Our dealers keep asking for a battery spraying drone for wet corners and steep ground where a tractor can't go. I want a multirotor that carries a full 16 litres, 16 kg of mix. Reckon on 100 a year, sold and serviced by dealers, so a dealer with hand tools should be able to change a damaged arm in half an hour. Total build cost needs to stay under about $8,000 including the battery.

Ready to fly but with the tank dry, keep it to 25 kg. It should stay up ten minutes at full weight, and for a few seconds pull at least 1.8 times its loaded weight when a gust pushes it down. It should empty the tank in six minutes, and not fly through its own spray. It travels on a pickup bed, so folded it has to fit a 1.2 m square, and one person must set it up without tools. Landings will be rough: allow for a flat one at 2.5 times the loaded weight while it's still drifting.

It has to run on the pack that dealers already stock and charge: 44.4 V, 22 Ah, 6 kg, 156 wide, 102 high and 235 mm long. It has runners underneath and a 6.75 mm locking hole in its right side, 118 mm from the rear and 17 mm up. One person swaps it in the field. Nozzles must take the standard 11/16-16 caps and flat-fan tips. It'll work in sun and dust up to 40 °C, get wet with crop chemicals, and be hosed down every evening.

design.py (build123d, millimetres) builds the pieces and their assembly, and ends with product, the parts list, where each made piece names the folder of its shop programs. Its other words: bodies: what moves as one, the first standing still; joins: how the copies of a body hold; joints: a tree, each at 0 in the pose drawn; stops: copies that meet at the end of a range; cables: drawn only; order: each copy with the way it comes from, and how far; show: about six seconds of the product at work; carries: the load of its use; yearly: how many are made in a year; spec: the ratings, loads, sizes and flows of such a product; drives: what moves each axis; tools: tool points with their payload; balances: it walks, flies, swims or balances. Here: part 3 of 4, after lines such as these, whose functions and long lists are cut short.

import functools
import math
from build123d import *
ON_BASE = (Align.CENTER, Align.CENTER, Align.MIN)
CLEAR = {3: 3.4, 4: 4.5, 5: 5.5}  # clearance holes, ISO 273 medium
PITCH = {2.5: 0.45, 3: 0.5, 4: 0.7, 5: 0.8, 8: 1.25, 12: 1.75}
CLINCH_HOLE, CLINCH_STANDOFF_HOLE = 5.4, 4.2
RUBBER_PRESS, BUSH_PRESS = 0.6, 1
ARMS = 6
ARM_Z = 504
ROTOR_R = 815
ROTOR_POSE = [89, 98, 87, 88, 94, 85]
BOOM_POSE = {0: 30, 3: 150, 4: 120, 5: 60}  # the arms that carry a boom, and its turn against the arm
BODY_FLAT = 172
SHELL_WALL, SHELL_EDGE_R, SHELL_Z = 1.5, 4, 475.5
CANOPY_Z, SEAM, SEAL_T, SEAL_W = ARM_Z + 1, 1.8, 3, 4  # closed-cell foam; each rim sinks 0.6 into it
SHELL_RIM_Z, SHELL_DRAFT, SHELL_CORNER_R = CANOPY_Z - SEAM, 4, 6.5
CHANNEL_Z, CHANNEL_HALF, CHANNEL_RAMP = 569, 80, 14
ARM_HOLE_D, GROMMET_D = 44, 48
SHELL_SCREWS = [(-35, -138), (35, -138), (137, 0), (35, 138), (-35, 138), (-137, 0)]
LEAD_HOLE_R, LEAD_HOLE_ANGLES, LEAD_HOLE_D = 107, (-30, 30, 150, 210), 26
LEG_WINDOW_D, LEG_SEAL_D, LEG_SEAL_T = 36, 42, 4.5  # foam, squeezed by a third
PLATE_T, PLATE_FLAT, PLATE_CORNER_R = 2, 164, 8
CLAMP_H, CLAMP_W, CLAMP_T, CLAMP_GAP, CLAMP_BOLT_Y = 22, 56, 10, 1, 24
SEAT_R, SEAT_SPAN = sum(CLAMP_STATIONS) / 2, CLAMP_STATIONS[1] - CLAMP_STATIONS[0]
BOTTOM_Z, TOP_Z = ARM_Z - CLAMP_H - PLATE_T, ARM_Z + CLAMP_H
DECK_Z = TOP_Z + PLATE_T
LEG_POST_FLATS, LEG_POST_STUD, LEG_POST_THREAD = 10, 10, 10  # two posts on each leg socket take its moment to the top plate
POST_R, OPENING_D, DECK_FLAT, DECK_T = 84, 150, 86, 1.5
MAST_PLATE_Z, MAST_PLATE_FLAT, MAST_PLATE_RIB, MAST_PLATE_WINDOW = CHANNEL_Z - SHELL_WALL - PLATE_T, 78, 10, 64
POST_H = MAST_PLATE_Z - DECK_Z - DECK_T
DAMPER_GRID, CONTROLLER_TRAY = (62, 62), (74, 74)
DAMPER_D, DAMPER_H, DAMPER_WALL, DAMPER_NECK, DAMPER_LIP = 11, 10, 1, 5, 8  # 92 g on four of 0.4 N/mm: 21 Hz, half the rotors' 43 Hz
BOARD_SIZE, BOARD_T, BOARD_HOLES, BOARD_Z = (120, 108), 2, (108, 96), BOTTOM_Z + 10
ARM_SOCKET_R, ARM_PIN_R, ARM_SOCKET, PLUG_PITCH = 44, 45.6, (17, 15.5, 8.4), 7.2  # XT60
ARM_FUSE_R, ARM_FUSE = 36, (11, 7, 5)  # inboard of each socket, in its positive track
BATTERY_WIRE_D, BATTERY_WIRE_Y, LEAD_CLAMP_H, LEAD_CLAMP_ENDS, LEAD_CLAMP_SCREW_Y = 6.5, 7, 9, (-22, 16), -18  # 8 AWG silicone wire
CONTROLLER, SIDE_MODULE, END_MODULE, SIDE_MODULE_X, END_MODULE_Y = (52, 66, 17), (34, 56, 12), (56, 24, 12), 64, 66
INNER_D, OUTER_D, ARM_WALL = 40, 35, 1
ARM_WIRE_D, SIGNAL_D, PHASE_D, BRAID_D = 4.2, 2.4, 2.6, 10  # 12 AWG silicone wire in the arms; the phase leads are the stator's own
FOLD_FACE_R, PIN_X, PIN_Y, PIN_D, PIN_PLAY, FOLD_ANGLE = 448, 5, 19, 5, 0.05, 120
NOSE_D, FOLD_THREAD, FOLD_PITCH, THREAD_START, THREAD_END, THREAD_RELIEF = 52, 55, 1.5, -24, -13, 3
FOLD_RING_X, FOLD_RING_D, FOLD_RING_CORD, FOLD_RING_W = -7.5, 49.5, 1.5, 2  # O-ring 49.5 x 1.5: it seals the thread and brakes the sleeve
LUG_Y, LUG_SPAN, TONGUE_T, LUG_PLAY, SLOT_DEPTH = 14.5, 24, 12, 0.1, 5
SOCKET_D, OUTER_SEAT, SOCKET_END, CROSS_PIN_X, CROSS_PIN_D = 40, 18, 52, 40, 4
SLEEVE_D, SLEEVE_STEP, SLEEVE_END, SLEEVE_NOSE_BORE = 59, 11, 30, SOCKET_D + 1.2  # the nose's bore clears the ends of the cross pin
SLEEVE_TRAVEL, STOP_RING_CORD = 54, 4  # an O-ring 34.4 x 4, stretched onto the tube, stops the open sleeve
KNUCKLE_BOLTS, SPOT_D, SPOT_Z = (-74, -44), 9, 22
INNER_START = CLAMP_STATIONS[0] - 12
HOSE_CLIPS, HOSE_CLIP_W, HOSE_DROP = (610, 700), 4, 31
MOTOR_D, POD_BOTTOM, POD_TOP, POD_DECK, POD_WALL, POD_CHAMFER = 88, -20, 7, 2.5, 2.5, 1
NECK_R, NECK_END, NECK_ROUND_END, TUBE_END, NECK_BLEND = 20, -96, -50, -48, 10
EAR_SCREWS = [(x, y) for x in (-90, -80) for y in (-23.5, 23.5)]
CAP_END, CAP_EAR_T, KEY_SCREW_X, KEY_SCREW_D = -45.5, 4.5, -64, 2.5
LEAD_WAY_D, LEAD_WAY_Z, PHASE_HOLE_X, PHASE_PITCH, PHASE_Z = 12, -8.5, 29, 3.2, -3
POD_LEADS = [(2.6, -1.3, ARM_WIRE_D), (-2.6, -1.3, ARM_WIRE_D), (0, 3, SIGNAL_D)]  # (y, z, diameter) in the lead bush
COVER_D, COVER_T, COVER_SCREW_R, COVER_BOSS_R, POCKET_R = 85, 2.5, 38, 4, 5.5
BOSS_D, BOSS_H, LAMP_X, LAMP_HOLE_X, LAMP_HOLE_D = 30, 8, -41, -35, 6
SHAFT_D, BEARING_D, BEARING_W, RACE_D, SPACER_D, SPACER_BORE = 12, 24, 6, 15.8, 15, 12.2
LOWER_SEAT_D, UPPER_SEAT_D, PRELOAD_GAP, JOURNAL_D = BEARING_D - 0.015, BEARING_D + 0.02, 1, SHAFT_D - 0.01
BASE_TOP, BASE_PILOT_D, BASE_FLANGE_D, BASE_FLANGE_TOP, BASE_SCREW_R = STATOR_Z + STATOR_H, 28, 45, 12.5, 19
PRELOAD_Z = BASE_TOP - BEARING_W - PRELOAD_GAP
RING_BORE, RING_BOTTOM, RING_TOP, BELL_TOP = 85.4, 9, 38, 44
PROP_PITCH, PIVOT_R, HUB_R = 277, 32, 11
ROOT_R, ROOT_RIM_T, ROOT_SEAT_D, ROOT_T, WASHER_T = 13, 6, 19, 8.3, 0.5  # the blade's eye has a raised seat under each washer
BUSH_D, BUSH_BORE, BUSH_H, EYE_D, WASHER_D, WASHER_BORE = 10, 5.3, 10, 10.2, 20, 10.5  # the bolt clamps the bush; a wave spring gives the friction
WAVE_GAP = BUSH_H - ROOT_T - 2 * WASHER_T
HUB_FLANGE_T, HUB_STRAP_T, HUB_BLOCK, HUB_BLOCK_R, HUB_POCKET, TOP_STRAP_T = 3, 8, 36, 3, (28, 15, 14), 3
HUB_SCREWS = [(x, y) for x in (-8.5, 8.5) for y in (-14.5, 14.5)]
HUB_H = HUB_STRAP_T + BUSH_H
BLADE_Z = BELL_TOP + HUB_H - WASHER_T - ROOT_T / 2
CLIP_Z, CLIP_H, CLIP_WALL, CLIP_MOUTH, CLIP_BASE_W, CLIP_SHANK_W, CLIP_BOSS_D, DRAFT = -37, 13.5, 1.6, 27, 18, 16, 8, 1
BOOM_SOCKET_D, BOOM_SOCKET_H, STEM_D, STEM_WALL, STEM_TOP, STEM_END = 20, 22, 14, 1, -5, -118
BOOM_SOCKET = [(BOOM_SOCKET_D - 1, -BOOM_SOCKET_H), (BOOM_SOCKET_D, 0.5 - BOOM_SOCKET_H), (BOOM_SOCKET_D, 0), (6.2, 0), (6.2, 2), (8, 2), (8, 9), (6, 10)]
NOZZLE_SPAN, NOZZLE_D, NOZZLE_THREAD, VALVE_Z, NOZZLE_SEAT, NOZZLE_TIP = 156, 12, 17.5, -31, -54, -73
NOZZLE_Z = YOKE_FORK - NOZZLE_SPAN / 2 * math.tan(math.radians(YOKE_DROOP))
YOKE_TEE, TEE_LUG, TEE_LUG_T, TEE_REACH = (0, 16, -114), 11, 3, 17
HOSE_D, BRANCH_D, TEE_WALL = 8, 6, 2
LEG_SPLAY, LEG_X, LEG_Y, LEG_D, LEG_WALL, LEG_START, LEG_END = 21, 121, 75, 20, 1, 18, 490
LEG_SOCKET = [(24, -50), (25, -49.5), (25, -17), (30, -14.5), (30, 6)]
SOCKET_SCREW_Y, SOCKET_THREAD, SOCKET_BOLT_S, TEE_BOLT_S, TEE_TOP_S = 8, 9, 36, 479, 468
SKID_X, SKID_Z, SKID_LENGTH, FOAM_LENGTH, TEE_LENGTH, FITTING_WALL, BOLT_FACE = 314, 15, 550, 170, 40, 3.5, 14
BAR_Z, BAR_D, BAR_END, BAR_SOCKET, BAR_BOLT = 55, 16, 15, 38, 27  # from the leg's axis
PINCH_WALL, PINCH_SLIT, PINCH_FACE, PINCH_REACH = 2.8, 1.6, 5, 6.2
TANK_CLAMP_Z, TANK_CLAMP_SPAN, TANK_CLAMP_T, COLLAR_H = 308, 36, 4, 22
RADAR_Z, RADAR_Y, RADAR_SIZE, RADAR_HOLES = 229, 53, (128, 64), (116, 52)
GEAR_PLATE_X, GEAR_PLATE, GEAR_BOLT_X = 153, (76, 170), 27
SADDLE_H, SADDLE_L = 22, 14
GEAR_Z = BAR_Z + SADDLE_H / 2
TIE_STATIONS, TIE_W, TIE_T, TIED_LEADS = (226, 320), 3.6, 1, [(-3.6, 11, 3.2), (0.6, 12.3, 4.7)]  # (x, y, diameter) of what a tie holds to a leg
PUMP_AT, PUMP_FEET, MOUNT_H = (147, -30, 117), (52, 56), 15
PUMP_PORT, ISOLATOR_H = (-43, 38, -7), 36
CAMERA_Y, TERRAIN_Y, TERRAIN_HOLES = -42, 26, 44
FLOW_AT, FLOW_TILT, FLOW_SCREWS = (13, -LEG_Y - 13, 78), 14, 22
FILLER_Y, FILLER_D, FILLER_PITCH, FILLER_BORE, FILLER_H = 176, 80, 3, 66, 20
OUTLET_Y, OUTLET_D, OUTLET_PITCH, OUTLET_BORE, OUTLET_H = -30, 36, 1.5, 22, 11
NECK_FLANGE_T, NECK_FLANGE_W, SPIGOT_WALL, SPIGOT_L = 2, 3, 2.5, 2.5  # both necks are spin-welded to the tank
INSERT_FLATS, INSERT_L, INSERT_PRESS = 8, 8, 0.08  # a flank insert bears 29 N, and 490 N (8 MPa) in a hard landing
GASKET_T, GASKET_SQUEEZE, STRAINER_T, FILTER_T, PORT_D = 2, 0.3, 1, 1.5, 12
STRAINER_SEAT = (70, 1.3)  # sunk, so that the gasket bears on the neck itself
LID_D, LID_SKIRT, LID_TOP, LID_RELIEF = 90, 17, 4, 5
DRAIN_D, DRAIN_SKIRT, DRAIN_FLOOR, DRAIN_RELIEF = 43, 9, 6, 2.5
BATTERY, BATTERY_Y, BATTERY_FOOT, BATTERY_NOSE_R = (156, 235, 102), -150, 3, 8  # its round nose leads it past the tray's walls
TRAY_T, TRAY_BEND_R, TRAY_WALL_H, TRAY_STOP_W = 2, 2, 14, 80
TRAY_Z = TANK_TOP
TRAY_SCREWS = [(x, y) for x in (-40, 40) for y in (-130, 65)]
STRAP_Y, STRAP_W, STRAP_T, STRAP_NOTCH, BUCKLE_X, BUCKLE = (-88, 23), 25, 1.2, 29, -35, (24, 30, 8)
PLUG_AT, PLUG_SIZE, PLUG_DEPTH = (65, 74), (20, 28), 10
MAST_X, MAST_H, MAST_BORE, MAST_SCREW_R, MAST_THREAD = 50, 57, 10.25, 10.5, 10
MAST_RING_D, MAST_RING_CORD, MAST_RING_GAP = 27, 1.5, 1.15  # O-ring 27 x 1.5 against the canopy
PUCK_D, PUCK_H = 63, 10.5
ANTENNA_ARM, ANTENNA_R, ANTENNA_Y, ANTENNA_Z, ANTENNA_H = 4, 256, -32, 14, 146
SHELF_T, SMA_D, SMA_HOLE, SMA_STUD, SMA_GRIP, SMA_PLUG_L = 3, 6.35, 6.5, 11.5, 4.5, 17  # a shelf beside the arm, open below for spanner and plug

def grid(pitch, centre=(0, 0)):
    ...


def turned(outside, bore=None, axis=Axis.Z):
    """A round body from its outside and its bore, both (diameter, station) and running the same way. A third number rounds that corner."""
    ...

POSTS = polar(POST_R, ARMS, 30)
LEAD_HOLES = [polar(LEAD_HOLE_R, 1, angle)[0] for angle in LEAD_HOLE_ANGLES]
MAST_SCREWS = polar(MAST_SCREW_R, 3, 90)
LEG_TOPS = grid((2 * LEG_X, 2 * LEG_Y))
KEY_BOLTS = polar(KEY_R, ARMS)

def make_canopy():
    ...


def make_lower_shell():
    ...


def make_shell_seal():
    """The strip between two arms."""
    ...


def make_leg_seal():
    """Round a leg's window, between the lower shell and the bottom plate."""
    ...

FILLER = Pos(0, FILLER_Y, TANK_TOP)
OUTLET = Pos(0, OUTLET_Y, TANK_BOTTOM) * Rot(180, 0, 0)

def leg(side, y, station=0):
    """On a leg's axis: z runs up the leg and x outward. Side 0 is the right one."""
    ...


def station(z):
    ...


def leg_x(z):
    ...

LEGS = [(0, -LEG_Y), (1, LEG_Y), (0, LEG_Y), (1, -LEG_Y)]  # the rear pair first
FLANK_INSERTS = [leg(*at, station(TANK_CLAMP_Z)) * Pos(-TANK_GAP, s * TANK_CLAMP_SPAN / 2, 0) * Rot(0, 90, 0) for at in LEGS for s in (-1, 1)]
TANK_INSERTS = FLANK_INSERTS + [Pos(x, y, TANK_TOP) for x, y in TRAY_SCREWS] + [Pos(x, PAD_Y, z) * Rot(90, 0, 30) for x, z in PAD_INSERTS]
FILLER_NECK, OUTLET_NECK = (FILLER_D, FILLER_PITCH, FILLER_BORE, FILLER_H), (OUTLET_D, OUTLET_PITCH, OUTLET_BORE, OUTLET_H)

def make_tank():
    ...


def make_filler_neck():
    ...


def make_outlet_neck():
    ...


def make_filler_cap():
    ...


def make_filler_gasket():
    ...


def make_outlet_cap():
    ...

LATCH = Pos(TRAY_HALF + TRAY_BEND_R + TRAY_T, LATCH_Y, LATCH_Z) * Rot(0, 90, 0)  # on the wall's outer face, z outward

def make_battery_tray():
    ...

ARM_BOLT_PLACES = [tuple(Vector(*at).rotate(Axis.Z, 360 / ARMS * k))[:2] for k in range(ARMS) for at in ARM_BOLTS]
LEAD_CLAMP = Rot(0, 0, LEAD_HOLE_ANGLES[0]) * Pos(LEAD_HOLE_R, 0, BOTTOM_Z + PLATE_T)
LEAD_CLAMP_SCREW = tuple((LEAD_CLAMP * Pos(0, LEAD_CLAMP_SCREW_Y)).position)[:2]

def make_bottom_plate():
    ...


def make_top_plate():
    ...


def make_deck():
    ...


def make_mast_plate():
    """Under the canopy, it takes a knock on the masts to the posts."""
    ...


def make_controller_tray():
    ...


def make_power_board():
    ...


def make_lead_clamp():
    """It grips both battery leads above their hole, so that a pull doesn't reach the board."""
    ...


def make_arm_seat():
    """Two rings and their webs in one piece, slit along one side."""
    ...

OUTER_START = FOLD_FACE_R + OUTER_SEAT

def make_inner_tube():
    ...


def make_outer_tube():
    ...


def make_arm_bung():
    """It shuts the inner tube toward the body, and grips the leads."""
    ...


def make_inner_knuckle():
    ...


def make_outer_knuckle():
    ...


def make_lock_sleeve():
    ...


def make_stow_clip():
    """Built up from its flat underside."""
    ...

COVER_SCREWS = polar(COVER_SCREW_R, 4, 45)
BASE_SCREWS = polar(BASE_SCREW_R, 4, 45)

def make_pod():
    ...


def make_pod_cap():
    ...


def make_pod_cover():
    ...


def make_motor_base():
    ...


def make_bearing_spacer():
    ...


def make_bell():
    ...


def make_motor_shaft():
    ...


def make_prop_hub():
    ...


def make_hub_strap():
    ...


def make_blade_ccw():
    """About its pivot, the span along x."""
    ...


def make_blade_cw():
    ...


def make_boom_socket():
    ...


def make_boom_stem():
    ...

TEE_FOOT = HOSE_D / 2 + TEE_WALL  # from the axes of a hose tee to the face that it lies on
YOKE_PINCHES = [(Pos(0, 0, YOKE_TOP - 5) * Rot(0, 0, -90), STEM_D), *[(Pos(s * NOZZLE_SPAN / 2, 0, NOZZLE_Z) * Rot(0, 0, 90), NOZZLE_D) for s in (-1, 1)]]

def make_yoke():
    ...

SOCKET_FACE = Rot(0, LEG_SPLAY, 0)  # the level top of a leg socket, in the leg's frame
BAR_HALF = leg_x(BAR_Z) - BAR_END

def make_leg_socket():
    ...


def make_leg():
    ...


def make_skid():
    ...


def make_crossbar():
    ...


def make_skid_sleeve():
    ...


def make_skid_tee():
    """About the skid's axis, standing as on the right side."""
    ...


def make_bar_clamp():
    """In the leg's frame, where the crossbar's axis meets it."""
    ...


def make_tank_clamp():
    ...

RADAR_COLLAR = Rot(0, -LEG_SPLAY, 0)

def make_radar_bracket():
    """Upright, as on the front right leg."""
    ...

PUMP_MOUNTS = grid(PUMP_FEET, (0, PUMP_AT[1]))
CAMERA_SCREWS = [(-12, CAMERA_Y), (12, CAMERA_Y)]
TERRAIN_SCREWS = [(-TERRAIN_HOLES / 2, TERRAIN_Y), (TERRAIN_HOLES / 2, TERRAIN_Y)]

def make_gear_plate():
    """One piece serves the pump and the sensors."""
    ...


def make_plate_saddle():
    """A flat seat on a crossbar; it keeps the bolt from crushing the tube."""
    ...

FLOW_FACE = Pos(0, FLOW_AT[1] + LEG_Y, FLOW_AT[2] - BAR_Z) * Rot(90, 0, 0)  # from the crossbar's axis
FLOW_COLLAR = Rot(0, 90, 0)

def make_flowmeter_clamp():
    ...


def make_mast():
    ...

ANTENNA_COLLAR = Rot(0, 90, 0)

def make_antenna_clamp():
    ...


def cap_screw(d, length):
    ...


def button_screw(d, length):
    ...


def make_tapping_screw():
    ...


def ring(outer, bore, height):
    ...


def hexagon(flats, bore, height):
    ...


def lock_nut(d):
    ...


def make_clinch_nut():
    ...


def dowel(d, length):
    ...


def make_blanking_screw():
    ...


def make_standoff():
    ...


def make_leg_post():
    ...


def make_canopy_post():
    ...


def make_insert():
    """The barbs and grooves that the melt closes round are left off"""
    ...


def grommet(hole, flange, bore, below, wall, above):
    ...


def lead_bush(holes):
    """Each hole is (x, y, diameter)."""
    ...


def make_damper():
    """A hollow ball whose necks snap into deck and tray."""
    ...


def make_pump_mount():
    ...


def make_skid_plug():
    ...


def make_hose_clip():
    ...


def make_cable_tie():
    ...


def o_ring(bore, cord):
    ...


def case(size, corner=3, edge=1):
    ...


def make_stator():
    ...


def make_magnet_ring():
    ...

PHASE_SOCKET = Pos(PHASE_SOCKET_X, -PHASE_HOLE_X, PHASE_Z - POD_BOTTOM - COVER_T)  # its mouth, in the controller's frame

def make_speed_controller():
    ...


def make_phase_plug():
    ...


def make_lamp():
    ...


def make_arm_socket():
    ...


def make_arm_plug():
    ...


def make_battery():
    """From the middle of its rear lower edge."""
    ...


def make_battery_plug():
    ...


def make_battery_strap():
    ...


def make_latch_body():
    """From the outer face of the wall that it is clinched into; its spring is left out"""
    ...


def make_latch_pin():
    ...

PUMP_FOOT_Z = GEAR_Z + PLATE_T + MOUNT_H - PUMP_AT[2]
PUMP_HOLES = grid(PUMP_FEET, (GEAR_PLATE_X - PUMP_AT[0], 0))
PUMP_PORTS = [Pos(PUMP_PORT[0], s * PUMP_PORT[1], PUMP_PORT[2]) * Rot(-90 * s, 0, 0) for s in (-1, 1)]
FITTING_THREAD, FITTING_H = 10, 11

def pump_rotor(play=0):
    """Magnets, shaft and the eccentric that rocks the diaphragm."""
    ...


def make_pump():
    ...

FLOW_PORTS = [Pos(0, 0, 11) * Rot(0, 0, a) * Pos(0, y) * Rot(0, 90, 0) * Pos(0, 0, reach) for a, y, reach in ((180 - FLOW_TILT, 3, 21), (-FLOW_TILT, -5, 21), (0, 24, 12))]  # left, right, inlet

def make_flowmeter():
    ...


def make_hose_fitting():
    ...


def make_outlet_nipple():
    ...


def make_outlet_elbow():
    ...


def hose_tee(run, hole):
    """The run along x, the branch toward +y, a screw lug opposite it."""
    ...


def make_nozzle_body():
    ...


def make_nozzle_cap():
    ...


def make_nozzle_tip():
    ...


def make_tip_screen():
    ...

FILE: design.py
def make_strainer():
    return turned([(FILLER_BORE - 10, -45), (FILLER_BORE - 1, 0), (STRAINER_SEAT[0] - 0.5, 0), (STRAINER_SEAT[0] - 0.5, STRAINER_T)], [(0, -45), (0, -44), (FILLER_BORE - 12, -44), (FILLER_BORE - 3, STRAINER_T)])


def make_outlet_filter():
    return turned([(OUTLET_BORE - 6, -18), (OUTLET_BORE - 1, 0), (OUTLET_D - 1, 0), (OUTLET_D - 1, FILTER_T)], [(OUTLET_BORE - 7, -18), (OUTLET_BORE - 2, FILTER_T)])


def make_vent_plug():
    return turned([(PORT_D, -LID_TOP), (PORT_D, 0), (17, 0), (17, 4), (14, 6)], [(6, -LID_TOP), (6, 3), (0, 3), (0, 6)])


def make_radar():
    with BuildPart() as radar:
        add(case((*RADAR_SIZE, 3), 5, 0.5))
        add(case((RADAR_SIZE[0] - 22, RADAR_SIZE[1] - 1, 22), 4, 2.5))
        with GridLocations(RADAR_HOLES[0] + 2, 0, 2, 1):
            Box(4, RADAR_HOLES[1] - 14, 8, mode=Mode.SUBTRACT)
        with Locations((-RADAR_SIZE[0] / 2 + 5, 0, 12)):
            Cylinder(5, 16, rotation=(0, 90, 0))
        with Locations(*grid(RADAR_HOLES)):
            Hole(1.6, 3)
    return radar.part


def make_terrain_radar():
    with BuildPart() as radar:
        add(case((62, 62, 15), 6, 3))
        with GridLocations(TERRAIN_HOLES, 0, 2, 1):
            Hole(3 / 2, 7)
    return radar.part


def make_isolator():
    with BuildPart() as isolator:
        with Locations((0, 0, 0), (0, 0, ISOLATOR_H - 8)):
            Box(46, 30, 5, align=ON_BASE)
        with Locations((0, 0, ISOLATOR_H / 2 - 1.5)), GridLocations(40, 20, 2, 2):
            Torus(ISOLATOR_H / 2 - 4, 1.8, rotation=(90, 0, 0))
        with Locations((0, 0, ISOLATOR_H - 3)):
            add(turned([(18, 0), (18, 3), (6.35, 3), (6.35, 9)]))
        with Locations(*[(x, 0) for x, _ in CAMERA_SCREWS]):
            Hole(3 / 2, 6)
    return isolator.part


def make_camera():
    with BuildPart() as camera:
        add(case((58, 44, 49), 4, 3))
        with Locations((0, 22, 26)):
            add(turned([(30, 0), (30, 12), (26, 14), (22, 14), (20, 12.5)]), rotation=(-90, 0, 0))
        with Locations((29, 0, 10)):
            Cylinder(4, 14, rotation=(0, 90, 0))
        Hole(6.35 / 2, 7)
    return camera.part


def make_puck():
    return turned([(12, 1 - MAST_THREAD), (12, 0), (PUCK_D - 6, 0), (PUCK_D, 2.5), (PUCK_D, PUCK_H - 2), (PUCK_D - 4, PUCK_H)])


def make_antenna():
    return turned([(SMA_D, -SMA_STUD), (SMA_D, 0), (9.5, 0), (9.5, 52), (6.5, 84), (4.5, ANTENNA_H - 6), (6, ANTENNA_H - 5), (6, ANTENNA_H)])


def make_antenna_plug():
    """Down from the mouth of its nut."""
    with BuildPart() as plug:
        with Locations((0, 0, -SMA_GRIP)):
            add(hexagon(8, SMA_D, SMA_GRIP))
        add(turned([(4, -SMA_PLUG_L), (4, -9), (7.5, -9), (7.5, -SMA_GRIP)]))
    return plug.part


# ---------------------------------------------------------------- where the copies stand
FLIP, ALONG = Rot(180, 0, 0), Rot(0, 90, 0)


def each(frames, *places):
    return [frame * place for frame in frames for place in places]


def level(points, z):
    return [Pos(x, y, z) for x, y in points]


def up(z):
    return Pos(0, 0, z)


def flipped(places):
    return each(places, FLIP)


def hose_side(k):
    """Hoses run on the side of each arm that faces the nose."""
    return 1 if math.cos(math.radians(360 / ARMS * k)) > 0 else -1


ARM = [up(ARM_Z) * Rot(0, 0, 360 / ARMS * k) for k in range(ARMS)]
FOLD = each(ARM, Pos(FOLD_FACE_R, 0, 0))
MOTOR = each(ARM, Pos(ROTOR_R, 0, 0))
ROTOR = [at * Rot(0, 0, turn) for at, turn in zip(MOTOR, ROTOR_POSE)]
PIVOT = each(ROTOR, *[Rot(0, 0, a) * Pos(PIVOT_R, 0, BLADE_Z) for a in (0, 180)])
COVER_AT = each(MOTOR, up(POD_BOTTOM))
BOOM = [COVER_AT[k] * up(-BOSS_H) * Rot(0, 0, turn) for k, turn in BOOM_POSE.items()]
BARE_ARMS = [k for k in range(ARMS) if k not in BOOM_POSE]
NOZZLE = each(BOOM, *[Rot(0, 0, a) * Pos(NOZZLE_SPAN / 2, 0, NOZZLE_Z) for a in (0, 180)])
BOOM_TEE = each(BOOM, Pos(YOKE_TEE) * Rot(0, 0, 180) * Rot(90, 0, 0))
CLIP_ON = [(k, r) for k in BOOM_POSE for r in HOSE_CLIPS]
HOSE_CLIP = [ARM[k] * Pos(r, 0, 0) * Rot(-HOSE_DROP if hose_side(k) > 0 else 180 + HOSE_DROP, 0, 0) for k, r in CLIP_ON]
ANTENNA = ARM[ANTENNA_ARM] * Pos(ANTENNA_R, 0, 0)
SHELF = ANTENNA * Pos(0, ANTENNA_Y, ANTENNA_Z)
ANTENNA_PLUG = SHELF * up(SMA_GRIP - SMA_STUD)
STOP_RING_X = SLEEVE_END + SLEEVE_TRAVEL + math.sqrt(STOP_RING_CORD**2 - (SLEEVE_NOSE_BORE - OUTER_D - STOP_RING_CORD)**2) / 2
LEG_POST = [Rot(0, 0, 180 * side) * Pos(LEG_X, y + s * SOCKET_SCREW_Y, BOTTOM_Z + PLATE_T) for side, y in LEGS for s in (-1, 1)]
LEG = [leg(*at) for at in LEGS]
SKID = [Rot(0, 0, 180 * side) * Pos(SKID_X, 0, SKID_Z) for side in (0, 1)]
SKID_END = each(SKID, *[Rot(90 * s, 0, 0) * up(SKID_LENGTH / 2) for s in (-1, 1)])
SKID_TEE = [SKID[side] * Pos(0, y, 0) for side, y in LEGS]
BAR_CLAMP = each(LEG, up(-station(BAR_Z)))
TANK_CLAMP = each(LEG, up(-station(TANK_CLAMP_Z)))
RADAR_BRACKET = [Rot(0, 0, 180 * side) * Pos(leg_x(RADAR_Z), LEG_Y, RADAR_Z) for side in (1, 0)]
RADAR = each(RADAR_BRACKET, Pos(0, RADAR_Y, 0) * Rot(-90, 0, 0))
GEAR = [Pos(s * GEAR_PLATE_X, 0, GEAR_Z) for s in (1, -1)]
FLOW_CLAMP = Pos(FLOW_AT[0], -LEG_Y, BAR_Z)
FLOWMETER = FLOW_CLAMP * FLOW_FACE
PUMP = Pos(PUMP_AT)
FITTING = each([PUMP], *PUMP_PORTS) + each([FLOWMETER], *FLOW_PORTS)
ISOLATOR = GEAR[1] * Pos(0, CAMERA_Y, PLATE_T)
LID_AT = FILLER * up(FILLER_H + GASKET_T - GASKET_SQUEEZE)
DRAIN_AT = OUTLET * up(OUTLET_H + FILTER_T - GASKET_SQUEEZE)
ELBOW = DRAIN_AT * up(DRAIN_FLOOR + 9) * Rot(0, 0, 40)
PACK = Pos(0, BATTERY_Y, TRAY_Z + TRAY_T)
PLUG = PACK * Pos(PLUG_AT[0], 0, PLUG_AT[1]) * Rot(90, 0, 0)

MASTS = level([(-MAST_X, 0), (MAST_X, 0)], CHANNEL_Z)
DECK_TOP = DECK_Z + DECK_T
CONTROLLER_Z = DECK_TOP + DAMPER_H + DECK_T
ARM_SOCKETS = each(ARM, Pos(ARM_SOCKET_R, 0, BOARD_Z + BOARD_T - ARM_Z))

# Cross bolts: where each passes through an axis, pointing to its head, and the faces that head and nut bear on
OUTWARD = [Rot(-math.copysign(90, y), 0, 0) for _, y in LEGS]
SOCKET_R = LEG_SOCKET[1][0] / 2
SOCKET_BOLT = each(LEG, up(-SOCKET_BOLT_S) * ALONG)
LEG_TEE = each(SOCKET_BOLT[:2], Rot(0, 0, -90) * Pos(0, TEE_LUG, SOCKET_R + TEE_FOOT))
CROSS_BOLTS = [(at, SOCKET_R + TEE_LUG_T * (k < 2), SOCKET_R) for k, at in enumerate(SOCKET_BOLT)]
CROSS_BOLTS += [(at * SOCKET_FACE * Pos(-BAR_BOLT, 0, 0) * turn, BOLT_FACE, BOLT_FACE) for at, turn in zip(BAR_CLAMP, OUTWARD)]
CROSS_BOLTS += [(at * up(-TEE_BOLT_S) * turn, BOLT_FACE, BOLT_FACE) for at, turn in zip(LEG, OUTWARD)]
CROSS_BOLTS += [(at * ALONG, BOLT_FACE, BOLT_FACE) for at in SKID_TEE]
GEAR_BOLT = each(GEAR, *level(grid((2 * GEAR_BOLT_X, 2 * LEG_Y)), 0))
TIED_LEGS = [k for k in range(1, len(LEGS)) for _ in TIE_STATIONS]
CABLE_TIE = [at * up(-s) * Rot(180 * (y > 0), 0, 0) for at, (_, y) in zip(LEG[1:], LEGS[1:]) for s in TIE_STATIONS]
KNUCKLE_BOLT = each(FOLD, *[Pos(x, 0, 0) for x in KNUCKLE_BOLTS])

# Pinch screws: bar clamps, tank clamps, radar brackets, flowmeter, antenna, three on each yoke, then the battery leads
PINCH_COLLARS = [(at, LEG_D) for at in BAR_CLAMP + TANK_CLAMP + each(RADAR_BRACKET, RADAR_COLLAR)] + [(FLOW_CLAMP * FLOW_COLLAR, BAR_D), (ANTENNA * ANTENNA_COLLAR, INNER_D)]
PINCH_COLLARS += [(boom * at, bore) for boom in BOOM for at, bore in YOKE_PINCHES]
PINCH = [at * Pos(bore / 2 + PINCH_REACH, 0, 0) * Rot(90, 0, 0) for at, bore in PINCH_COLLARS] + [LEAD_CLAMP * up(LEAD_CLAMP_H / 2) * ALONG]


def copies(part, places):
    return [at * part for at in places]


if __name__ == "__main__":
    assembly = Compound(children=[
        up(BOTTOM_Z) * make_bottom_plate(),  # Bottom plate-1
        up(TOP_Z) * make_top_plate(),  # Top plate-1
        up(DECK_Z) * make_deck(),  # Deck-1
        make_canopy(),  # Canopy-1
        make_lower_shell(),  # Lower shell-1
        *copies(make_shell_seal(), each(ARM, up(SHELL_RIM_Z + (SEAM - SEAL_T) / 2 - ARM_Z))),  # Shell seal
        *copies(make_leg_seal(), level(LEG_TOPS, (SHELL_Z + SHELL_WALL + BOTTOM_Z - LEG_SEAL_T) / 2)),  # Leg seal
        *copies(grommet(ARM_HOLE_D, GROMMET_D, INNER_D - RUBBER_PRESS, 2.5, 3.2, 3), each(ARM, Pos(BODY_FLAT - 3.2, 0, 0) * ALONG)),  # Arm grommet
        *copies(grommet(LEAD_HOLE_D, LEAD_HOLE_D + 3, LEAD_HOLE_D - 5, 1.8, SHELL_WALL, 1.8), flipped(level(LEAD_HOLES, SHELL_Z + SHELL_WALL))),  # Lead grommet
        *copies(make_clinch_nut(), flipped(level(KEY_BOLTS, BOTTOM_Z))),  # Clinch nut
        *copies(ring(CLINCH_STANDOFF_HOLE, 3, BOTTOM_Z + PLATE_T - SHELL_Z - SHELL_WALL), flipped(level(SHELL_SCREWS, BOTTOM_Z + PLATE_T))),  # Shell standoff
        *copies(button_screw(3, 6), flipped(level(SHELL_SCREWS, SHELL_Z))),  # Shell screw
        *copies(make_arm_seat(), each(ARM, Pos(SEAT_R, 0, 0))),  # Arm seat
        *copies(button_screw(4, 10), flipped(level(ARM_BOLT_PLACES, BOTTOM_Z))),  # Seat screw
        *copies(cap_screw(4, 35), level(ARM_BOLT_PLACES, DECK_Z)),  # Arm bolt
        *copies(cap_screw(4, 50), level(KEY_BOLTS, TOP_Z)),  # Key bolt
        *copies(make_standoff(), level(POSTS, BOTTOM_Z + PLATE_T)),  # Standoff
        *copies(button_screw(3, 8), flipped(level(POSTS, BOTTOM_Z))),  # Standoff screw
        *copies(make_canopy_post(), level(POSTS, DECK_TOP)),  # Canopy post
        up(MAST_PLATE_Z) * make_mast_plate(),  # Mast plate-1
        *copies(ring(7, 3.2, 0.5), level(POSTS, CHANNEL_Z)),  # Sealing washer
        *copies(button_screw(3, 10), level(POSTS, CHANNEL_Z + 0.5)),  # Canopy screw
        LEAD_CLAMP * make_lead_clamp(),  # Lead clamp-1
        Pos(*LEAD_CLAMP_SCREW, BOTTOM_Z) * FLIP * make_tapping_screw(),  # Lead clamp screw-1
        up(BOARD_Z) * make_power_board(),  # Power board-1
        *copies(ring(CLINCH_STANDOFF_HOLE, 3, BOARD_Z - BOTTOM_Z), level(grid(BOARD_HOLES), BOTTOM_Z)),  # Board standoff
        *copies(button_screw(3, 8), level(grid(BOARD_HOLES), BOARD_Z + BOARD_T)),  # Board screw
        *copies(make_arm_socket(), ARM_SOCKETS),  # Arm socket
        *copies(case(ARM_FUSE, 1, 0.5), each(ARM, Pos(ARM_FUSE_R, 0, BOARD_Z + BOARD_T - ARM_Z))),  # Arm fuse
        *copies(make_arm_plug(), each(ARM_SOCKETS, Pos(ARM_SOCKET[0], 0, ARM_SOCKET[2] / 2))),  # Arm plug
        *copies(make_damper(), level(grid(DAMPER_GRID), DECK_TOP)),  # Damper
        up(DECK_TOP + DAMPER_H) * make_controller_tray(),  # Controller tray-1
        up(CONTROLLER_Z) * case(CONTROLLER),  # Flight controller-1
        Pos(-SIDE_MODULE_X, 0, DECK_TOP) * case(SIDE_MODULE),  # Radio-1
        Pos(SIDE_MODULE_X, 0, DECK_TOP) * case(SIDE_MODULE),  # RTK receiver-1
        Pos(0, END_MODULE_Y, DECK_TOP) * case(END_MODULE),  # CAN hub-1
        Pos(0, -END_MODULE_Y, DECK_TOP) * case(END_MODULE),  # Power module-1
        *copies(make_mast(), MASTS),  # GNSS mast
        *copies(o_ring(MAST_RING_D, MAST_RING_CORD), each(MASTS, up(MAST_RING_GAP / 2))),  # Mast ring
        *copies(button_screw(3, 10), flipped(each(MASTS, *level(MAST_SCREWS, MAST_PLATE_Z - CHANNEL_Z)))),  # Mast screw
        *copies(make_puck(), each(MASTS, up(MAST_H))),  # GNSS puck
        ANTENNA * make_antenna_clamp(),  # Antenna clamp-1
        SHELF * make_antenna(),  # Antenna-1
        SHELF * FLIP * up(SHELF_T) * hexagon(8, SMA_D, 2),  # Antenna nut-1
        ANTENNA_PLUG * make_antenna_plug(),  # Antenna plug-1
        *copies(make_inner_tube(), each(ARM, Pos(INNER_START, 0, 0) * ALONG)),  # Inner tube
        *copies(make_arm_bung(), each(ARM, Pos(INNER_START, 0, 0) * ALONG)),  # Arm bung
        *copies(make_inner_knuckle(), FOLD),  # Inner knuckle
        *copies(o_ring(FOLD_RING_D, FOLD_RING_CORD), each(FOLD, Pos(FOLD_RING_X, 0, 0) * ALONG)),  # Fold ring
        *copies(make_outer_knuckle(), FOLD),  # Outer knuckle
        *copies(dowel(PIN_D, LUG_SPAN), each(FOLD, Pos(PIN_X, PIN_Y, -LUG_SPAN / 2))),  # Fold pin
        *copies(make_lock_sleeve(), FOLD),  # Lock sleeve
        *copies(o_ring(OUTER_D - RUBBER_PRESS, STOP_RING_CORD), each(FOLD, Pos(STOP_RING_X, 0, 0) * ALONG)),  # Sleeve stop
        *copies(make_stow_clip(), each(FOLD, up(CLIP_Z))),  # Stow clip
        *copies(cap_screw(4, 65), each(KNUCKLE_BOLT, up(SPOT_Z))),  # Knuckle bolt
        *copies(lock_nut(4), flipped(each(KNUCKLE_BOLT, up(CLIP_Z)))),  # Knuckle nut
        *copies(make_outer_tube(), each(ARM, Pos(OUTER_START, 0, 0) * ALONG)),  # Outer tube
        *copies(dowel(CROSS_PIN_D, SOCKET_D), each(FOLD, Pos(CROSS_PIN_X, 0, -SOCKET_D / 2))),  # Cross pin
        *copies(make_hose_clip(), HOSE_CLIP),  # Hose clip
        *copies(make_pod(), MOTOR),  # Pod
        *copies(lead_bush([(-z, y, d) for y, z, d in POD_LEADS]), each(MOTOR, Pos(TUBE_END, 0, LEAD_WAY_Z) * ALONG)),  # Lead bush
        *copies(lead_bush([(k * PHASE_PITCH, 0, PHASE_D) for k in (-1, 0, 1)]), each(MOTOR, Pos(PHASE_HOLE_X, 0, POD_TOP - POD_DECK))),  # Phase bush
        *copies(make_pod_cap(), MOTOR),  # Pod cap
        *copies(cap_screw(3, 12), each(MOTOR, *level(EAR_SCREWS, CAP_EAR_T + CLAMP_GAP / 2))),  # Cap screw
        *copies(button_screw(KEY_SCREW_D, 4), each(MOTOR, Pos(KEY_SCREW_X, 0, NECK_R))),  # Key screw
        *copies(make_pod_cover(), COVER_AT),  # Pod cover
        *copies(button_screw(3, 8), flipped(each(COVER_AT, *level(COVER_SCREWS, 0)))),  # Cover screw
        *copies(make_blanking_screw(), [COVER_AT[k] * up(-BOSS_H) * FLIP for k in BARE_ARMS]),  # Blanking screw
        *copies(make_speed_controller(), each(COVER_AT, up(COVER_T))),  # Speed controller
        *copies(make_phase_plug(), each(COVER_AT, up(COVER_T) * PHASE_SOCKET)),  # Phase plug
        *copies(make_lamp(), each(COVER_AT, Pos(LAMP_X, 0, 0))),  # Lamp
        *copies(make_motor_base(), MOTOR),  # Motor base
        *copies(cap_screw(3, 8), flipped(each(MOTOR, *level(BASE_SCREWS, POD_TOP - POD_DECK)))),  # Base screw
        *copies(make_stator(), MOTOR),  # Stator
        *copies(ring(BEARING_D, RACE_D + 0.2, BEARING_W), each(MOTOR, up(POD_TOP), up(BASE_TOP - BEARING_W))),  # Bearing outer ring
        *copies(ring(RACE_D, SHAFT_D, BEARING_W), each(ROTOR, up(POD_TOP), up(BASE_TOP - BEARING_W))),  # Bearing inner ring
        *copies(ring(BEARING_D - 0.2, BEARING_D - 4, PRELOAD_GAP), each(MOTOR, up(PRELOAD_Z))),  # Preload washer
        *copies(make_bearing_spacer(), each(ROTOR, up(POD_TOP + BEARING_W))),  # Bearing spacer
        *copies(make_magnet_ring(), ROTOR),  # Magnet ring
        *copies(make_bell(), ROTOR),  # Bell
        *copies(make_motor_shaft(), ROTOR),  # Motor shaft
        *copies(ring(15, 5.3, 1.2), each(ROTOR, up(POD_TOP - 1.2))),  # Thrust washer
        *copies(button_screw(5, 10), flipped(each(ROTOR, up(POD_TOP - 1.2)))),  # Shaft screw
        *copies(make_prop_hub(), each(ROTOR, up(BELL_TOP))),  # Propeller hub
        *copies(cap_screw(3, 10), each(ROTOR, *level(HUB_SCREWS, BELL_TOP + HUB_FLANGE_T))),  # Hub screw
        *copies(make_hub_strap(), each(ROTOR, up(BELL_TOP + HUB_H))),  # Hub strap
        *copies(make_blade_ccw(), [at for k, at in enumerate(PIVOT) if k // 2 % 2 == 0]),  # Blade CCW
        *copies(make_blade_cw(), [at for k, at in enumerate(PIVOT) if k // 2 % 2 == 1]),  # Blade CW
        *copies(ring(BUSH_D, BUSH_BORE, BUSH_H), each(PIVOT, up(ROOT_T / 2 + WASHER_T - BUSH_H))),  # Pivot bush
        *copies(ring(WASHER_D, WASHER_BORE, WAVE_GAP), each(PIVOT, up(-ROOT_T / 2 - WASHER_T - WAVE_GAP))),  # Wave washer
        *copies(ring(WASHER_D, WASHER_BORE, WASHER_T), each(PIVOT, up(-ROOT_T / 2 - WASHER_T), up(ROOT_T / 2))),  # Blade washer
        *copies(cap_screw(5, 20), each(PIVOT, up(ROOT_T / 2 + WASHER_T + TOP_STRAP_T))),  # Blade bolt
        *copies(make_boom_socket(), BOOM),  # Boom socket
        *copies(make_boom_stem(), each(BOOM, up(STEM_END))),  # Boom stem
        *copies(make_yoke(), BOOM),  # Yoke
        *copies(hose_tee(BRANCH_D, 3.2), BOOM_TEE),  # Boom tee
        *copies(make_tapping_screw(), each(BOOM_TEE, Pos(0, -TEE_LUG, TEE_LUG_T - TEE_FOOT))),  # Tee screw
        *copies(make_nozzle_body(), NOZZLE),  # Nozzle body
        *copies(make_tip_screen(), each(NOZZLE, up(NOZZLE_SEAT))),  # Tip screen
        *copies(make_nozzle_tip(), each(NOZZLE, up(NOZZLE_SEAT))),  # Nozzle tip
        *copies(make_nozzle_cap(), each(NOZZLE, up(NOZZLE_SEAT))),  # Nozzle cap
        *copies(make_leg_socket(), LEG),  # Leg socket
        *copies(make_leg_post(), LEG_POST),  # Leg post
        *copies(button_screw(5, 10), each(LEG_POST, up(2 * CLAMP_H + PLATE_T))),  # Socket screw
        *copies(make_leg(), each(LEG, up(-LEG_END))),  # Leg
        *copies(make_skid_tee(), SKID_TEE),  # Skid tee
        *copies(make_skid(), each(SKID, Rot(-90, 0, 0) * up(-SKID_LENGTH / 2))),  # Skid
        *copies(make_skid_sleeve(), each(SKID_END, up(-FOAM_LENGTH))),  # Skid sleeve
        *copies(make_skid_plug(), SKID_END),  # Skid plug
        *copies(make_bar_clamp(), BAR_CLAMP),  # Bar clamp
        *copies(make_crossbar(), [Pos(-BAR_HALF, y, BAR_Z) * ALONG for y in (-LEG_Y, LEG_Y)]),  # Crossbar
        *copies(cap_screw(4, 35), [at * up(head) for at, head, _ in CROSS_BOLTS]),  # Cross bolt
        *copies(lock_nut(4), flipped([at * up(-nut) for at, _, nut in CROSS_BOLTS])),  # Cross nut
        *copies(cap_screw(3, 16), each(PINCH, up(PINCH_FACE))),  # Pinch screw
        *copies(lock_nut(3), flipped(each(PINCH, up(-PINCH_FACE)))),  # Pinch nut
        *copies(hose_tee(HOSE_D, CLEAR[4]), LEG_TEE),  # Leg tee
        *copies(make_cable_tie(), CABLE_TIE),  # Cable tie
        make_tank(),  # Tank-1
        FILLER * make_filler_neck(),  # Filler neck-1
        OUTLET * make_outlet_neck(),  # Outlet neck-1
        *copies(make_insert(), TANK_INSERTS),  # Tank insert
        *copies(make_tank_clamp(), TANK_CLAMP),  # Tank clamp
        *copies(cap_screw(4, 10), each(FLANK_INSERTS, up(TANK_CLAMP_T))),  # Tank screw
        FILLER * up(FILLER_H - STRAINER_SEAT[1]) * make_strainer(),  # Strainer-1
        LID_AT * up(-GASKET_T) * make_filler_gasket(),  # Filler gasket-1
        LID_AT * make_filler_cap(),  # Filler cap-1
        LID_AT * up(LID_TOP) * make_vent_plug(),  # Vent plug-1
        OUTLET * up(OUTLET_H) * make_outlet_filter(),  # Outlet filter-1
        DRAIN_AT * make_outlet_cap(),  # Outlet cap-1
        DRAIN_AT * up(DRAIN_FLOOR) * make_outlet_nipple(),  # Outlet nipple-1
        ELBOW * make_outlet_elbow(),  # Outlet elbow-1
        up(TRAY_Z) * make_battery_tray(),  # Battery tray-1
        *copies(button_screw(4, 8), level(TRAY_SCREWS, TRAY_Z + TRAY_T)),  # Tray screw
        up(TRAY_Z) * LATCH * make_latch_body(),  # Latch body-1
        up(TRAY_Z) * LATCH * make_latch_pin(),  # Latch pin-1
        PACK * make_battery(),  # Battery-1
        PLUG * make_battery_plug(),  # Battery plug-1
        *copies(make_battery_strap(), [Pos(0, y, TRAY_Z) for y in STRAP_Y]),  # Battery strap
        *copies(make_gear_plate(), GEAR),  # Gear plate
        *copies(make_plate_saddle(), each(GEAR_BOLT, up(-SADDLE_H / 2))),  # Plate saddle
        *copies(cap_screw(4, 30), flipped(each(GEAR_BOLT, up(-SADDLE_H)))),  # Gear bolt
        *copies(lock_nut(4), each(GEAR_BOLT, up(PLATE_T))),  # Gear nut
        PUMP * make_pump(),  # Pump-1
        PUMP * pump_rotor(),  # Pump rotor-1
        *copies(make_pump_mount(), each(GEAR[:1], *level(PUMP_MOUNTS, PLATE_T))),  # Pump mount
        *copies(button_screw(4, 8), flipped(each(GEAR[:1], *level(PUMP_MOUNTS, 0)))),  # Pump screw
        FLOW_CLAMP * make_flowmeter_clamp(),  # Flowmeter clamp-1
        FLOWMETER * make_flowmeter(),  # Flowmeter-1
        *copies(button_screw(3, 8), flipped(each([FLOWMETER], *[Pos(s * FLOW_SCREWS / 2, 0, -4) for s in (-1, 1)]))),  # Flowmeter screw
        *copies(make_hose_fitting(), FITTING),  # Hose fitting
        ISOLATOR * make_isolator(),  # Camera isolator-1
        ISOLATOR * up(ISOLATOR_H) * make_camera(),  # Camera-1
        GEAR[1] * Pos(0, TERRAIN_Y, 0) * FLIP * make_terrain_radar(),  # Terrain radar-1
        *copies(button_screw(3, 6), flipped(each(GEAR[1:], *level(CAMERA_SCREWS, 0))) + each(GEAR[1:], *level(TERRAIN_SCREWS, PLATE_T))),  # Sensor screw
        *copies(make_radar_bracket(), RADAR_BRACKET),  # Radar bracket
        *copies(make_radar(), RADAR),  # Obstacle radar
        *copies(make_tapping_screw(), each(RADAR, *level(grid(RADAR_HOLES), 3))),  # Radar screw
    ])


# ---------------------------------------------------------------- the product
ALU, NYLON, BLACK, CARBON, WHITE = "aluminium 6061-T6", "PA12", "#1c1c1e plastic", "#2b2b2d anodised", "#eeeee6 plastic"
STRONG_ALU, ANODISED, NATURAL = "aluminium 7075-T6", "#1e1e20 anodised", "#dcdee0 plastic"


def made(name, material, finish, **more):
    return {name: {"folder": name.lower().replace(" ", "_"), "material": material, "finish": finish, **more}}


def bought(name, what, finish=None, grams=None, **more):
    return {name: {"bought": what, **({"finish": finish} if finish else {}), **({"grams": grams} if grams else {}), **more}}


def thread(male, d, pitch, start, end, at=Pos()):
    return {"male": male, "d": d, "pitch": pitch, "from": point(at, 0, 0, start), "to": point(at, 0, 0, end)}


def point(frame, x=0, y=0, z=0):
    return [round(v, 3) for v in (frame * Pos(x, y, z)).position]


def way(frame, x=0, y=0, z=0):
    return [round(v, 5) for v in (frame * Pos(x, y, z)).position - frame.position]


def named(piece, k=0, count=1):
    """The copies of a piece that belong to the k-th arm, leg or boom."""
    return [f"{piece}-{k * count + i + 1}" for i in range(count)]


def one(piece, k=0):
    return named(piece, k)[0]


def blades(k):
    return named("Blade CW" if k % 2 else "Blade CCW", k // 2, 2)


MOTOR_KIT, PUMP_UNIT = "frameless outrunner motor 8120, 100 rpm/V, 48 V, 36 slots, 42 poles", "diaphragm pump with brushless motor 48 V 120 W, 8 L/min, IP67, PWM input"
BRIGHT = ("Cross bolt", "Pinch screw", "Gear bolt", "Tank screw")  # the other screws are blackened
ELBOW_UNIT, LATCH_UNIT = "push-fit swivel elbow M12 with sealing ring, for 8 hose", "self-clinching spring plunger latch, 6.35 pin, with quarter-turn lock-out, stainless"
PIECES = [
    *[made(name, ALU, CARBON) for name in ("Bottom plate", "Top plate", "Deck", "Mast plate", "Controller tray", "Gear plate", "Boom stem")],
    *[made(name, STRONG_ALU, CARBON) for name in ("Leg", "Skid", "Crossbar")],
    *[made(name, STRONG_ALU, "#464648 anodised") for name in ("Inner tube", "Outer tube")],
    *[made(name, ALU, ANODISED) for name in ("Arm seat", "Outer knuckle", "Pod", "Pod cap", "Motor base", "Bell", "Propeller hub", "Hub strap", "Leg socket")],
    *[made(name, NYLON, BLACK) for name in ("Yoke", "Skid tee", "Bar clamp", "Tank clamp", "Radar bracket", "Flowmeter clamp", "Antenna clamp", "Lead clamp", "Plate saddle")],
    made("Inner knuckle", ALU, ANODISED, threads=[thread(True, FOLD_THREAD, FOLD_PITCH, THREAD_START, THREAD_END, ALONG)]),
    made("Lock sleeve", ALU, ANODISED, threads=[thread(False, FOLD_THREAD, FOLD_PITCH, THREAD_START, THREAD_END, ALONG)]),
    made("Boom socket", ALU, ANODISED, threads=[thread(True, 8, PITCH[8], BOOM_SOCKET[4][1], BOOM_SOCKET[-1][1])]),
    made("Pod cover", ALU, ANODISED, threads=[thread(False, 8, PITCH[8], -BOSS_H, COVER_T)]),
    made("Motor shaft", "alloy steel 42CrMo4", "nickel steel"),
    made("Bearing spacer", ALU, "aluminium"),
    made("Blade CCW", "PA6-GF30", "#4a4a4a plastic"),
    made("Blade CW", "PA6-GF30", "#4a4a4a plastic"),
    made("Stow clip", "PA6-GF30", BLACK, flexible=True),  # only its jaws spring
    made("Canopy", "ASA", WHITE),
    made("Lower shell", "ASA", WHITE),
    *[made(name, "foam", "#e4e4dc plastic") for name in ("Shell seal", "Leg seal")],  # self-adhesive closed-cell EPDM
    made("Skid sleeve", "foam", "#3a3a3a plastic"),
    made("Tank", "HDPE", NATURAL),  # a UV-stabilised grade
    *[made(name, "HDPE", NATURAL, threads=[thread(True, d, pitch, NECK_FLANGE_T + 1.5 * pitch, height)]) for name, (d, pitch, _, height) in (("Filler neck", FILLER_NECK), ("Outlet neck", OUTLET_NECK))],
    made("Filler cap", "HDPE", BLACK, threads=[thread(False, FILLER_D, FILLER_PITCH, -LID_SKIRT, -LID_RELIEF), thread(False, PORT_D, PITCH[12], 0, LID_TOP)]),
    *[made(name, "rubber EPDM", "black rubber") for name in ("Filler gasket", "Arm bung")],
    made("Outlet cap", "acetal (POM)", NATURAL, threads=[thread(False, OUTLET_D, OUTLET_PITCH, -DRAIN_SKIRT, -DRAIN_RELIEF), thread(False, PORT_D, PITCH[12], 0, DRAIN_FLOOR)]),
    made("Battery tray", "aluminium 5052-H32", CARBON),
    made("GNSS mast", "acetal (POM)", BLACK),
    made("Power board", "FR4", "green plastic"),
    # Machine screws that have no lock nut carry a nylon locking patch
    *[bought(name, f"{size} A2", "stainless steel" if name in BRIGHT else "blackened steel") for size, names in {
        "ISO4762 M3x8": ["Base screw"], "ISO4762 M3x10": ["Hub screw"], "ISO4762 M3x12": ["Cap screw"], "ISO4762 M3x16": ["Pinch screw"], "ISO4762 M4x10": ["Tank screw"], "ISO4762 M4x30": ["Gear bolt"],
        "ISO4762 M4x35": ["Cross bolt", "Arm bolt"], "ISO4762 M4x50": ["Key bolt"], "ISO4762 M4x65": ["Knuckle bolt"], "ISO4762 M5x20": ["Blade bolt"],
        "ISO7380 M2.5x4": ["Key screw"], "ISO7380 M3x6": ["Sensor screw", "Shell screw"],
        "ISO7380 M3x8": ["Standoff screw", "Board screw", "Cover screw", "Flowmeter screw"], "ISO7380 M3x10": ["Canopy screw", "Mast screw"],
        "ISO7380 M4x8": ["Tray screw", "Pump screw"], "ISO7380 M4x10": ["Seat screw"], "ISO7380 M5x10": ["Shaft screw", "Socket screw"], "TAPPING 2.9x9.5": ["Tee screw", "Radar screw", "Lead clamp screw"],
    }.items() for name in names],
    *[bought(name, size, "stainless steel", material="stainless steel 304") for size, names in {
        "ISO10511 M3": ["Pinch nut"], "ISO10511 M4": ["Knuckle nut", "Cross nut", "Gear nut"], "ISO4026 M8x8": ["Blanking screw"], "ISO2338 4x40": ["Cross pin"],
        "CLINCH M4": ["Clinch nut"], "STANDOFF M3x10": ["Board standoff"], "STANDOFF M3x5": ["Shell standoff"],
    }.items() for name in names],

    *[bought(name, "BEARING 6901") for name in ("Bearing outer ring", "Bearing inner ring")],  # sealed; its balls are left out
    bought("Fold pin", "dowel pin ISO 8734 5 m6 x 24, hardened stainless", "stainless steel", 3.6, material="stainless steel 420"),
    bought("Pivot bush", "spacer sleeve 10 x 5.3 x 10, stainless", "stainless steel", 4.4, material="stainless steel 304"),
    bought("Wave washer", "wave spring washer 10.5 x 20 x 0.3, three waves, free height 1.1, 80 N at 0.7, stainless", "stainless steel", 0.5),
    bought("Preload washer", "wave spring washer 20 x 23.8 x 0.25, free height 2, 45 N at 1, stainless", "stainless steel", 0.3),
    bought("Sealing washer", "NYLON M3", "white plastic"),
    bought("Mast ring", "ORING 27x1.5", "black rubber", material="rubber EPDM"),
    bought("Fold ring", "ORING 49.5x1.5", "black rubber", material="rubber EPDM"),
    bought("Sleeve stop", "ORING 34.4x4", "black rubber", material="rubber EPDM"),
    bought("Cable tie", "nylon cable tie 3.6 x 140", BLACK, 0.5, material="PA6"),  # its head is left off
    bought("Lead bush", "flanged sealing insert 12 x 7 with holes for two 4.2 leads and one 2.4", "black rubber", 0.8, material="rubber EPDM"),
    bought("Phase bush", "flanged sealing insert 12 x 7 with holes for three 2.6 leads", "black rubber", 0.9, material="silicone"),
    bought("Thrust washer", "washer ISO 7093 M5, stainless", "stainless steel", 1.4),
    bought("Blade washer", "nylon friction washer 10.5 x 20 x 0.5", "white plastic", 0.13, material="PA6"),
    bought("Standoff", "aluminium hexagon spacer M3 x 44", "red paint", 2.3, threads=[thread(False, 3, 0.5, 0, 2 * CLAMP_H)]),
    bought("Leg post", "aluminium hexagon spacer M5 x 44, 10 across flats, male and female", "red paint", 10,
           threads=[thread(True, 5, PITCH[5], 0, -LEG_POST_STUD), thread(False, 5, PITCH[5], 2 * CLAMP_H, 2 * CLAMP_H - LEG_POST_THREAD)]),
    bought("Canopy post", "aluminium hexagon spacer M3 x 36, male and female", "red paint", 2.3, threads=[thread(True, 3, 0.5, 0, -8), thread(False, 3, 0.5, POST_H, 8)]),
    bought("Tank insert", "barbed hexagon heat-set insert M4, 8 across flats x 8, stainless", "stainless steel", 2.7, material="stainless steel 304", threads=[thread(False, 4, 0.7, 0, -INSERT_L)]),
    bought("Arm grommet", "rubber grommet 40 x 44 x 3", "black rubber", 4, material="rubber EPDM"),
    bought("Lead grommet", "rubber membrane grommet 21 x 26 x 1.5", "black rubber", 2, material="rubber EPDM"),
    bought("Damper", "hollow silicone damping ball 11 x 10, 0.4 N/mm", "blue plastic", 0.5, material="silicone"),
    bought("Pump mount", "rubber bobbin mount 15 x 15, M4", "black rubber", 6, material="rubber NR", threads=[thread(False, 4, 0.7, 0, 7), thread(True, 4, 0.7, MOUNT_H, MOUNT_H + 5)]),
    bought("Skid plug", "rubber tube plug 20 x 1.5", "black rubber", 5, material="rubber EPDM"),
    bought("Hose clip", "nylon hose clip for 35 tube", BLACK, 1, material="PA6"),
    bought("Stator", MOTOR_KIT, "copper", 370),
    bought("Magnet ring", MOTOR_KIT, "#202022 paint", 140),
    bought("Speed controller", "potted FOC motor controller 12S 80 A, PWM input, MR60 socket", BLACK, 64),
    bought("Phase plug", "connector MR60 male, three poles 60 A", "yellow plastic", 5),
    bought("Lamp", "LED navigation lamp 5 V 1 W", "#f0eedc plastic", 6),
    bought("Arm socket", "connector XT60PW-F 60 A", "yellow plastic", 4),
    bought("Arm plug", "connector XT60 male 60 A", "yellow plastic", 4),
    bought("Arm fuse", "surface-mount fuse 60 A, 75 V DC", "white plastic", 1),
    bought("Flight controller", "flight controller 5 V 3 W with redundant inertial sensors", "#303238 paint", 75),
    bought("Radio", "2.4 GHz control and video radio 12 V 6 W", "#303238 paint", 45),
    bought("RTK receiver", "dual-antenna RTK GNSS receiver 5 V 1 W", "#303238 paint", 35),
    bought("CAN hub", "CAN and sensor hub 12 V with a self-resetting fuse at each port", BLACK, 20),
    bought("Power module", "power module 60 V to twice 5 V 3 A and 12 V 1 A, with a CAN port for the pack", BLACK, 30),
    bought("GNSS puck", "GNSS antenna 63 mm, stud M12", "#26262a plastic", 35, threads=[thread(True, 12, PITCH[12], 0, 1 - MAST_THREAD)]),
    bought("Antenna", "2.4 GHz whip antenna on an SMA bulkhead", BLACK, 12, threads=[thread(True, SMA_D, 0.706, 0, -SMA_STUD)]),
    bought("Antenna plug", "SMA crimp plug for RG178", "brass", 3, threads=[thread(False, SMA_D, 0.706, 0, -SMA_GRIP)]),
    bought("Antenna nut", "SMA nut 1/4-36", "brass", 0.5, threads=[thread(False, SMA_D, 0.706, 0, 2)]),
    bought("Battery", "smart lithium polymer pack 12S 44.4 V 22 Ah 25C with 200 A fuse, protection, thermistor, current sensor, CAN telemetry, button and charge lights", "#242426 plastic", 6000),
    bought("Battery plug", "anti-spark connector with 8 mm pins and four signal pins, 150 A, 300 A peak", "#d8cc10 plastic", 25),
    bought("Latch body", LATCH_UNIT, "stainless steel", 4),
    bought("Latch pin", LATCH_UNIT, "blackened steel", 8),
    bought("Battery strap", "rubber-faced hook-and-loop strap with buckle 25 x 700", "#30241c plastic", 12, material="fabric"),
    bought("Pump", PUMP_UNIT, "#262628 paint", 520, threads=[thread(False, 4, 0.7, 0, 5, Pos(x, y, PUMP_FOOT_Z)) for x, y in PUMP_HOLES] + [thread(False, FITTING_THREAD, 1, 0, -8, at) for at in PUMP_PORTS]),
    bought("Pump rotor", PUMP_UNIT, "steel", 130),
    bought("Flowmeter", "turbine flowmeter 5 V, 0.3 to 10 L/min, two outlets", "#303032 plastic", 40,
           threads=[thread(False, 3, 0.5, 0, 5, Pos(s * FLOW_SCREWS / 2, 0)) for s in (-1, 1)] + [thread(False, FITTING_THREAD, 1, 0, -8, at) for at in FLOW_PORTS]),
    bought("Hose fitting", "push-fit connector M10 x 1 with sealing ring, for 8 hose", "#2f62d8 plastic", 4, threads=[thread(True, FITTING_THREAD, 1, 0, -6)]),
    bought("Outlet nipple", ELBOW_UNIT, "brass", 10, threads=[thread(True, PORT_D, PITCH[12], 0, -DRAIN_FLOOR)]),
    bought("Outlet elbow", ELBOW_UNIT, "#2f62d8 plastic", 5),
    bought("Leg tee", "push-fit tee 8", "#8c94a8 plastic", 6),
    bought("Boom tee", "push-fit reducing tee 6 x 8 x 6", "#1c2038 plastic", 4),
    bought("Nozzle body", "nozzle body with anti-drip diaphragm valve, 6 push-fit, 11/16-16", "#1c1c26 plastic", 14, threads=[thread(True, NOZZLE_THREAD, 1.588, NOZZLE_SEAT, NOZZLE_SEAT + 8)]),
    bought("Nozzle cap", "nozzle cap 11/16-16", "#46a58c plastic", 3, threads=[thread(False, NOZZLE_THREAD, 1.588, 9, -3)]),
    bought("Nozzle tip", "flat fan tip 110-01, 0.38 L/min at 2.8 bar", "#d87848 plastic", 1),
    bought("Tip screen", "tip strainer 100 mesh, stainless", "stainless steel", 1),
    bought("Strainer", "filler strainer basket 65", "white plastic", 14, material="PP"),
    bought("Outlet filter", "rubber sealing washer with stainless mesh cone 35", "black rubber", 3, material="rubber EPDM"),
    bought("Vent plug", "breather valve M12 with sealing ring, opens at 5 mbar, 10 L/min", BLACK, 2, threads=[thread(True, PORT_D, PITCH[12], 0, -LID_TOP)]),
    bought("Obstacle radar", "24 GHz obstacle radar 12 V 2 W, CAN", "#2a2a2c plastic", 120),
    bought("Terrain radar", "24 GHz terrain radar 12 V 1.5 W, CAN", "#2a2a2c plastic", 60, threads=[thread(False, 3, 0.5, 0, 7, Pos(x, 0)) for x, _ in TERRAIN_SCREWS]),
    bought("Camera isolator", "wire-rope isolator with 1/4-20 stud", "stainless steel", 35, threads=[thread(False, 3, 0.5, 0, 5, Pos(x, 0)) for x, _ in CAMERA_SCREWS] + [thread(True, 6.35, 1.27, ISOLATOR_H, ISOLATOR_H + 6)]),
    bought("Camera", "1080p camera 12 V 2 W", "#222224 plastic", 70, threads=[thread(False, 6.35, 1.27, 0, 7)]),
]

BOOM_OF = {k: b for b, k in enumerate(BOOM_POSE)}
LEAD_PINCH = len(PINCH_COLLARS)
YOKE_PINCH = LEAD_PINCH - len(BOOM) * len(YOKE_PINCHES)


def hose_clips(k):
    return [one("Hose clip", i) for i, (arm, _) in enumerate(CLIP_ON) if arm == k]


def arm_copies(k):
    counts = {"Outer knuckle": 1, "Outer tube": 1, "Cross pin": 1, "Sleeve stop": 1, "Pod": 1, "Lead bush": 1, "Phase bush": 1, "Pod cap": 1, "Cap screw": 4, "Key screw": 1, "Pod cover": 1, "Cover screw": 4,
              "Speed controller": 1, "Phase plug": 1, "Lamp": 1, "Motor base": 1, "Base screw": 4, "Stator": 1, "Bearing outer ring": 2, "Preload washer": 1}
    names = [name for piece, count in counts.items() for name in named(piece, k, count)] + hose_clips(k)
    if k in BARE_ARMS:
        return names + named("Blanking screw", BARE_ARMS.index(k))
    counts = {"Boom socket": 1, "Boom stem": 1, "Yoke": 1, "Boom tee": 1, "Tee screw": 1, "Nozzle body": 2, "Tip screen": 2, "Nozzle tip": 2, "Nozzle cap": 2}
    names += [name for piece, count in counts.items() for name in named(piece, BOOM_OF[k], count)]
    return names + [one(piece, YOKE_PINCH + 3 * BOOM_OF[k] + i) for piece in ("Pinch screw", "Pinch nut") for i in range(3)]


def rotor_copies(k):
    counts = {"Magnet ring": 1, "Bell": 1, "Motor shaft": 1, "Bearing inner ring": 2, "Bearing spacer": 1, "Thrust washer": 1, "Shaft screw": 1, "Propeller hub": 1, "Hub screw": 4, "Hub strap": 1,
              "Pivot bush": 2, "Wave washer": 2, "Blade washer": 4, "Blade bolt": 2}
    return [name for piece, count in counts.items() for name in named(piece, k, count)]


BODIES = {"frame": ["Bottom plate-1"], "battery": ["Battery-1"], "battery plug": ["Battery plug-1"], "latch pin": ["Latch pin-1"], "pump shaft": ["Pump rotor-1"], "filler cap": ["Filler cap-1", "Filler gasket-1", "Vent plug-1"]}
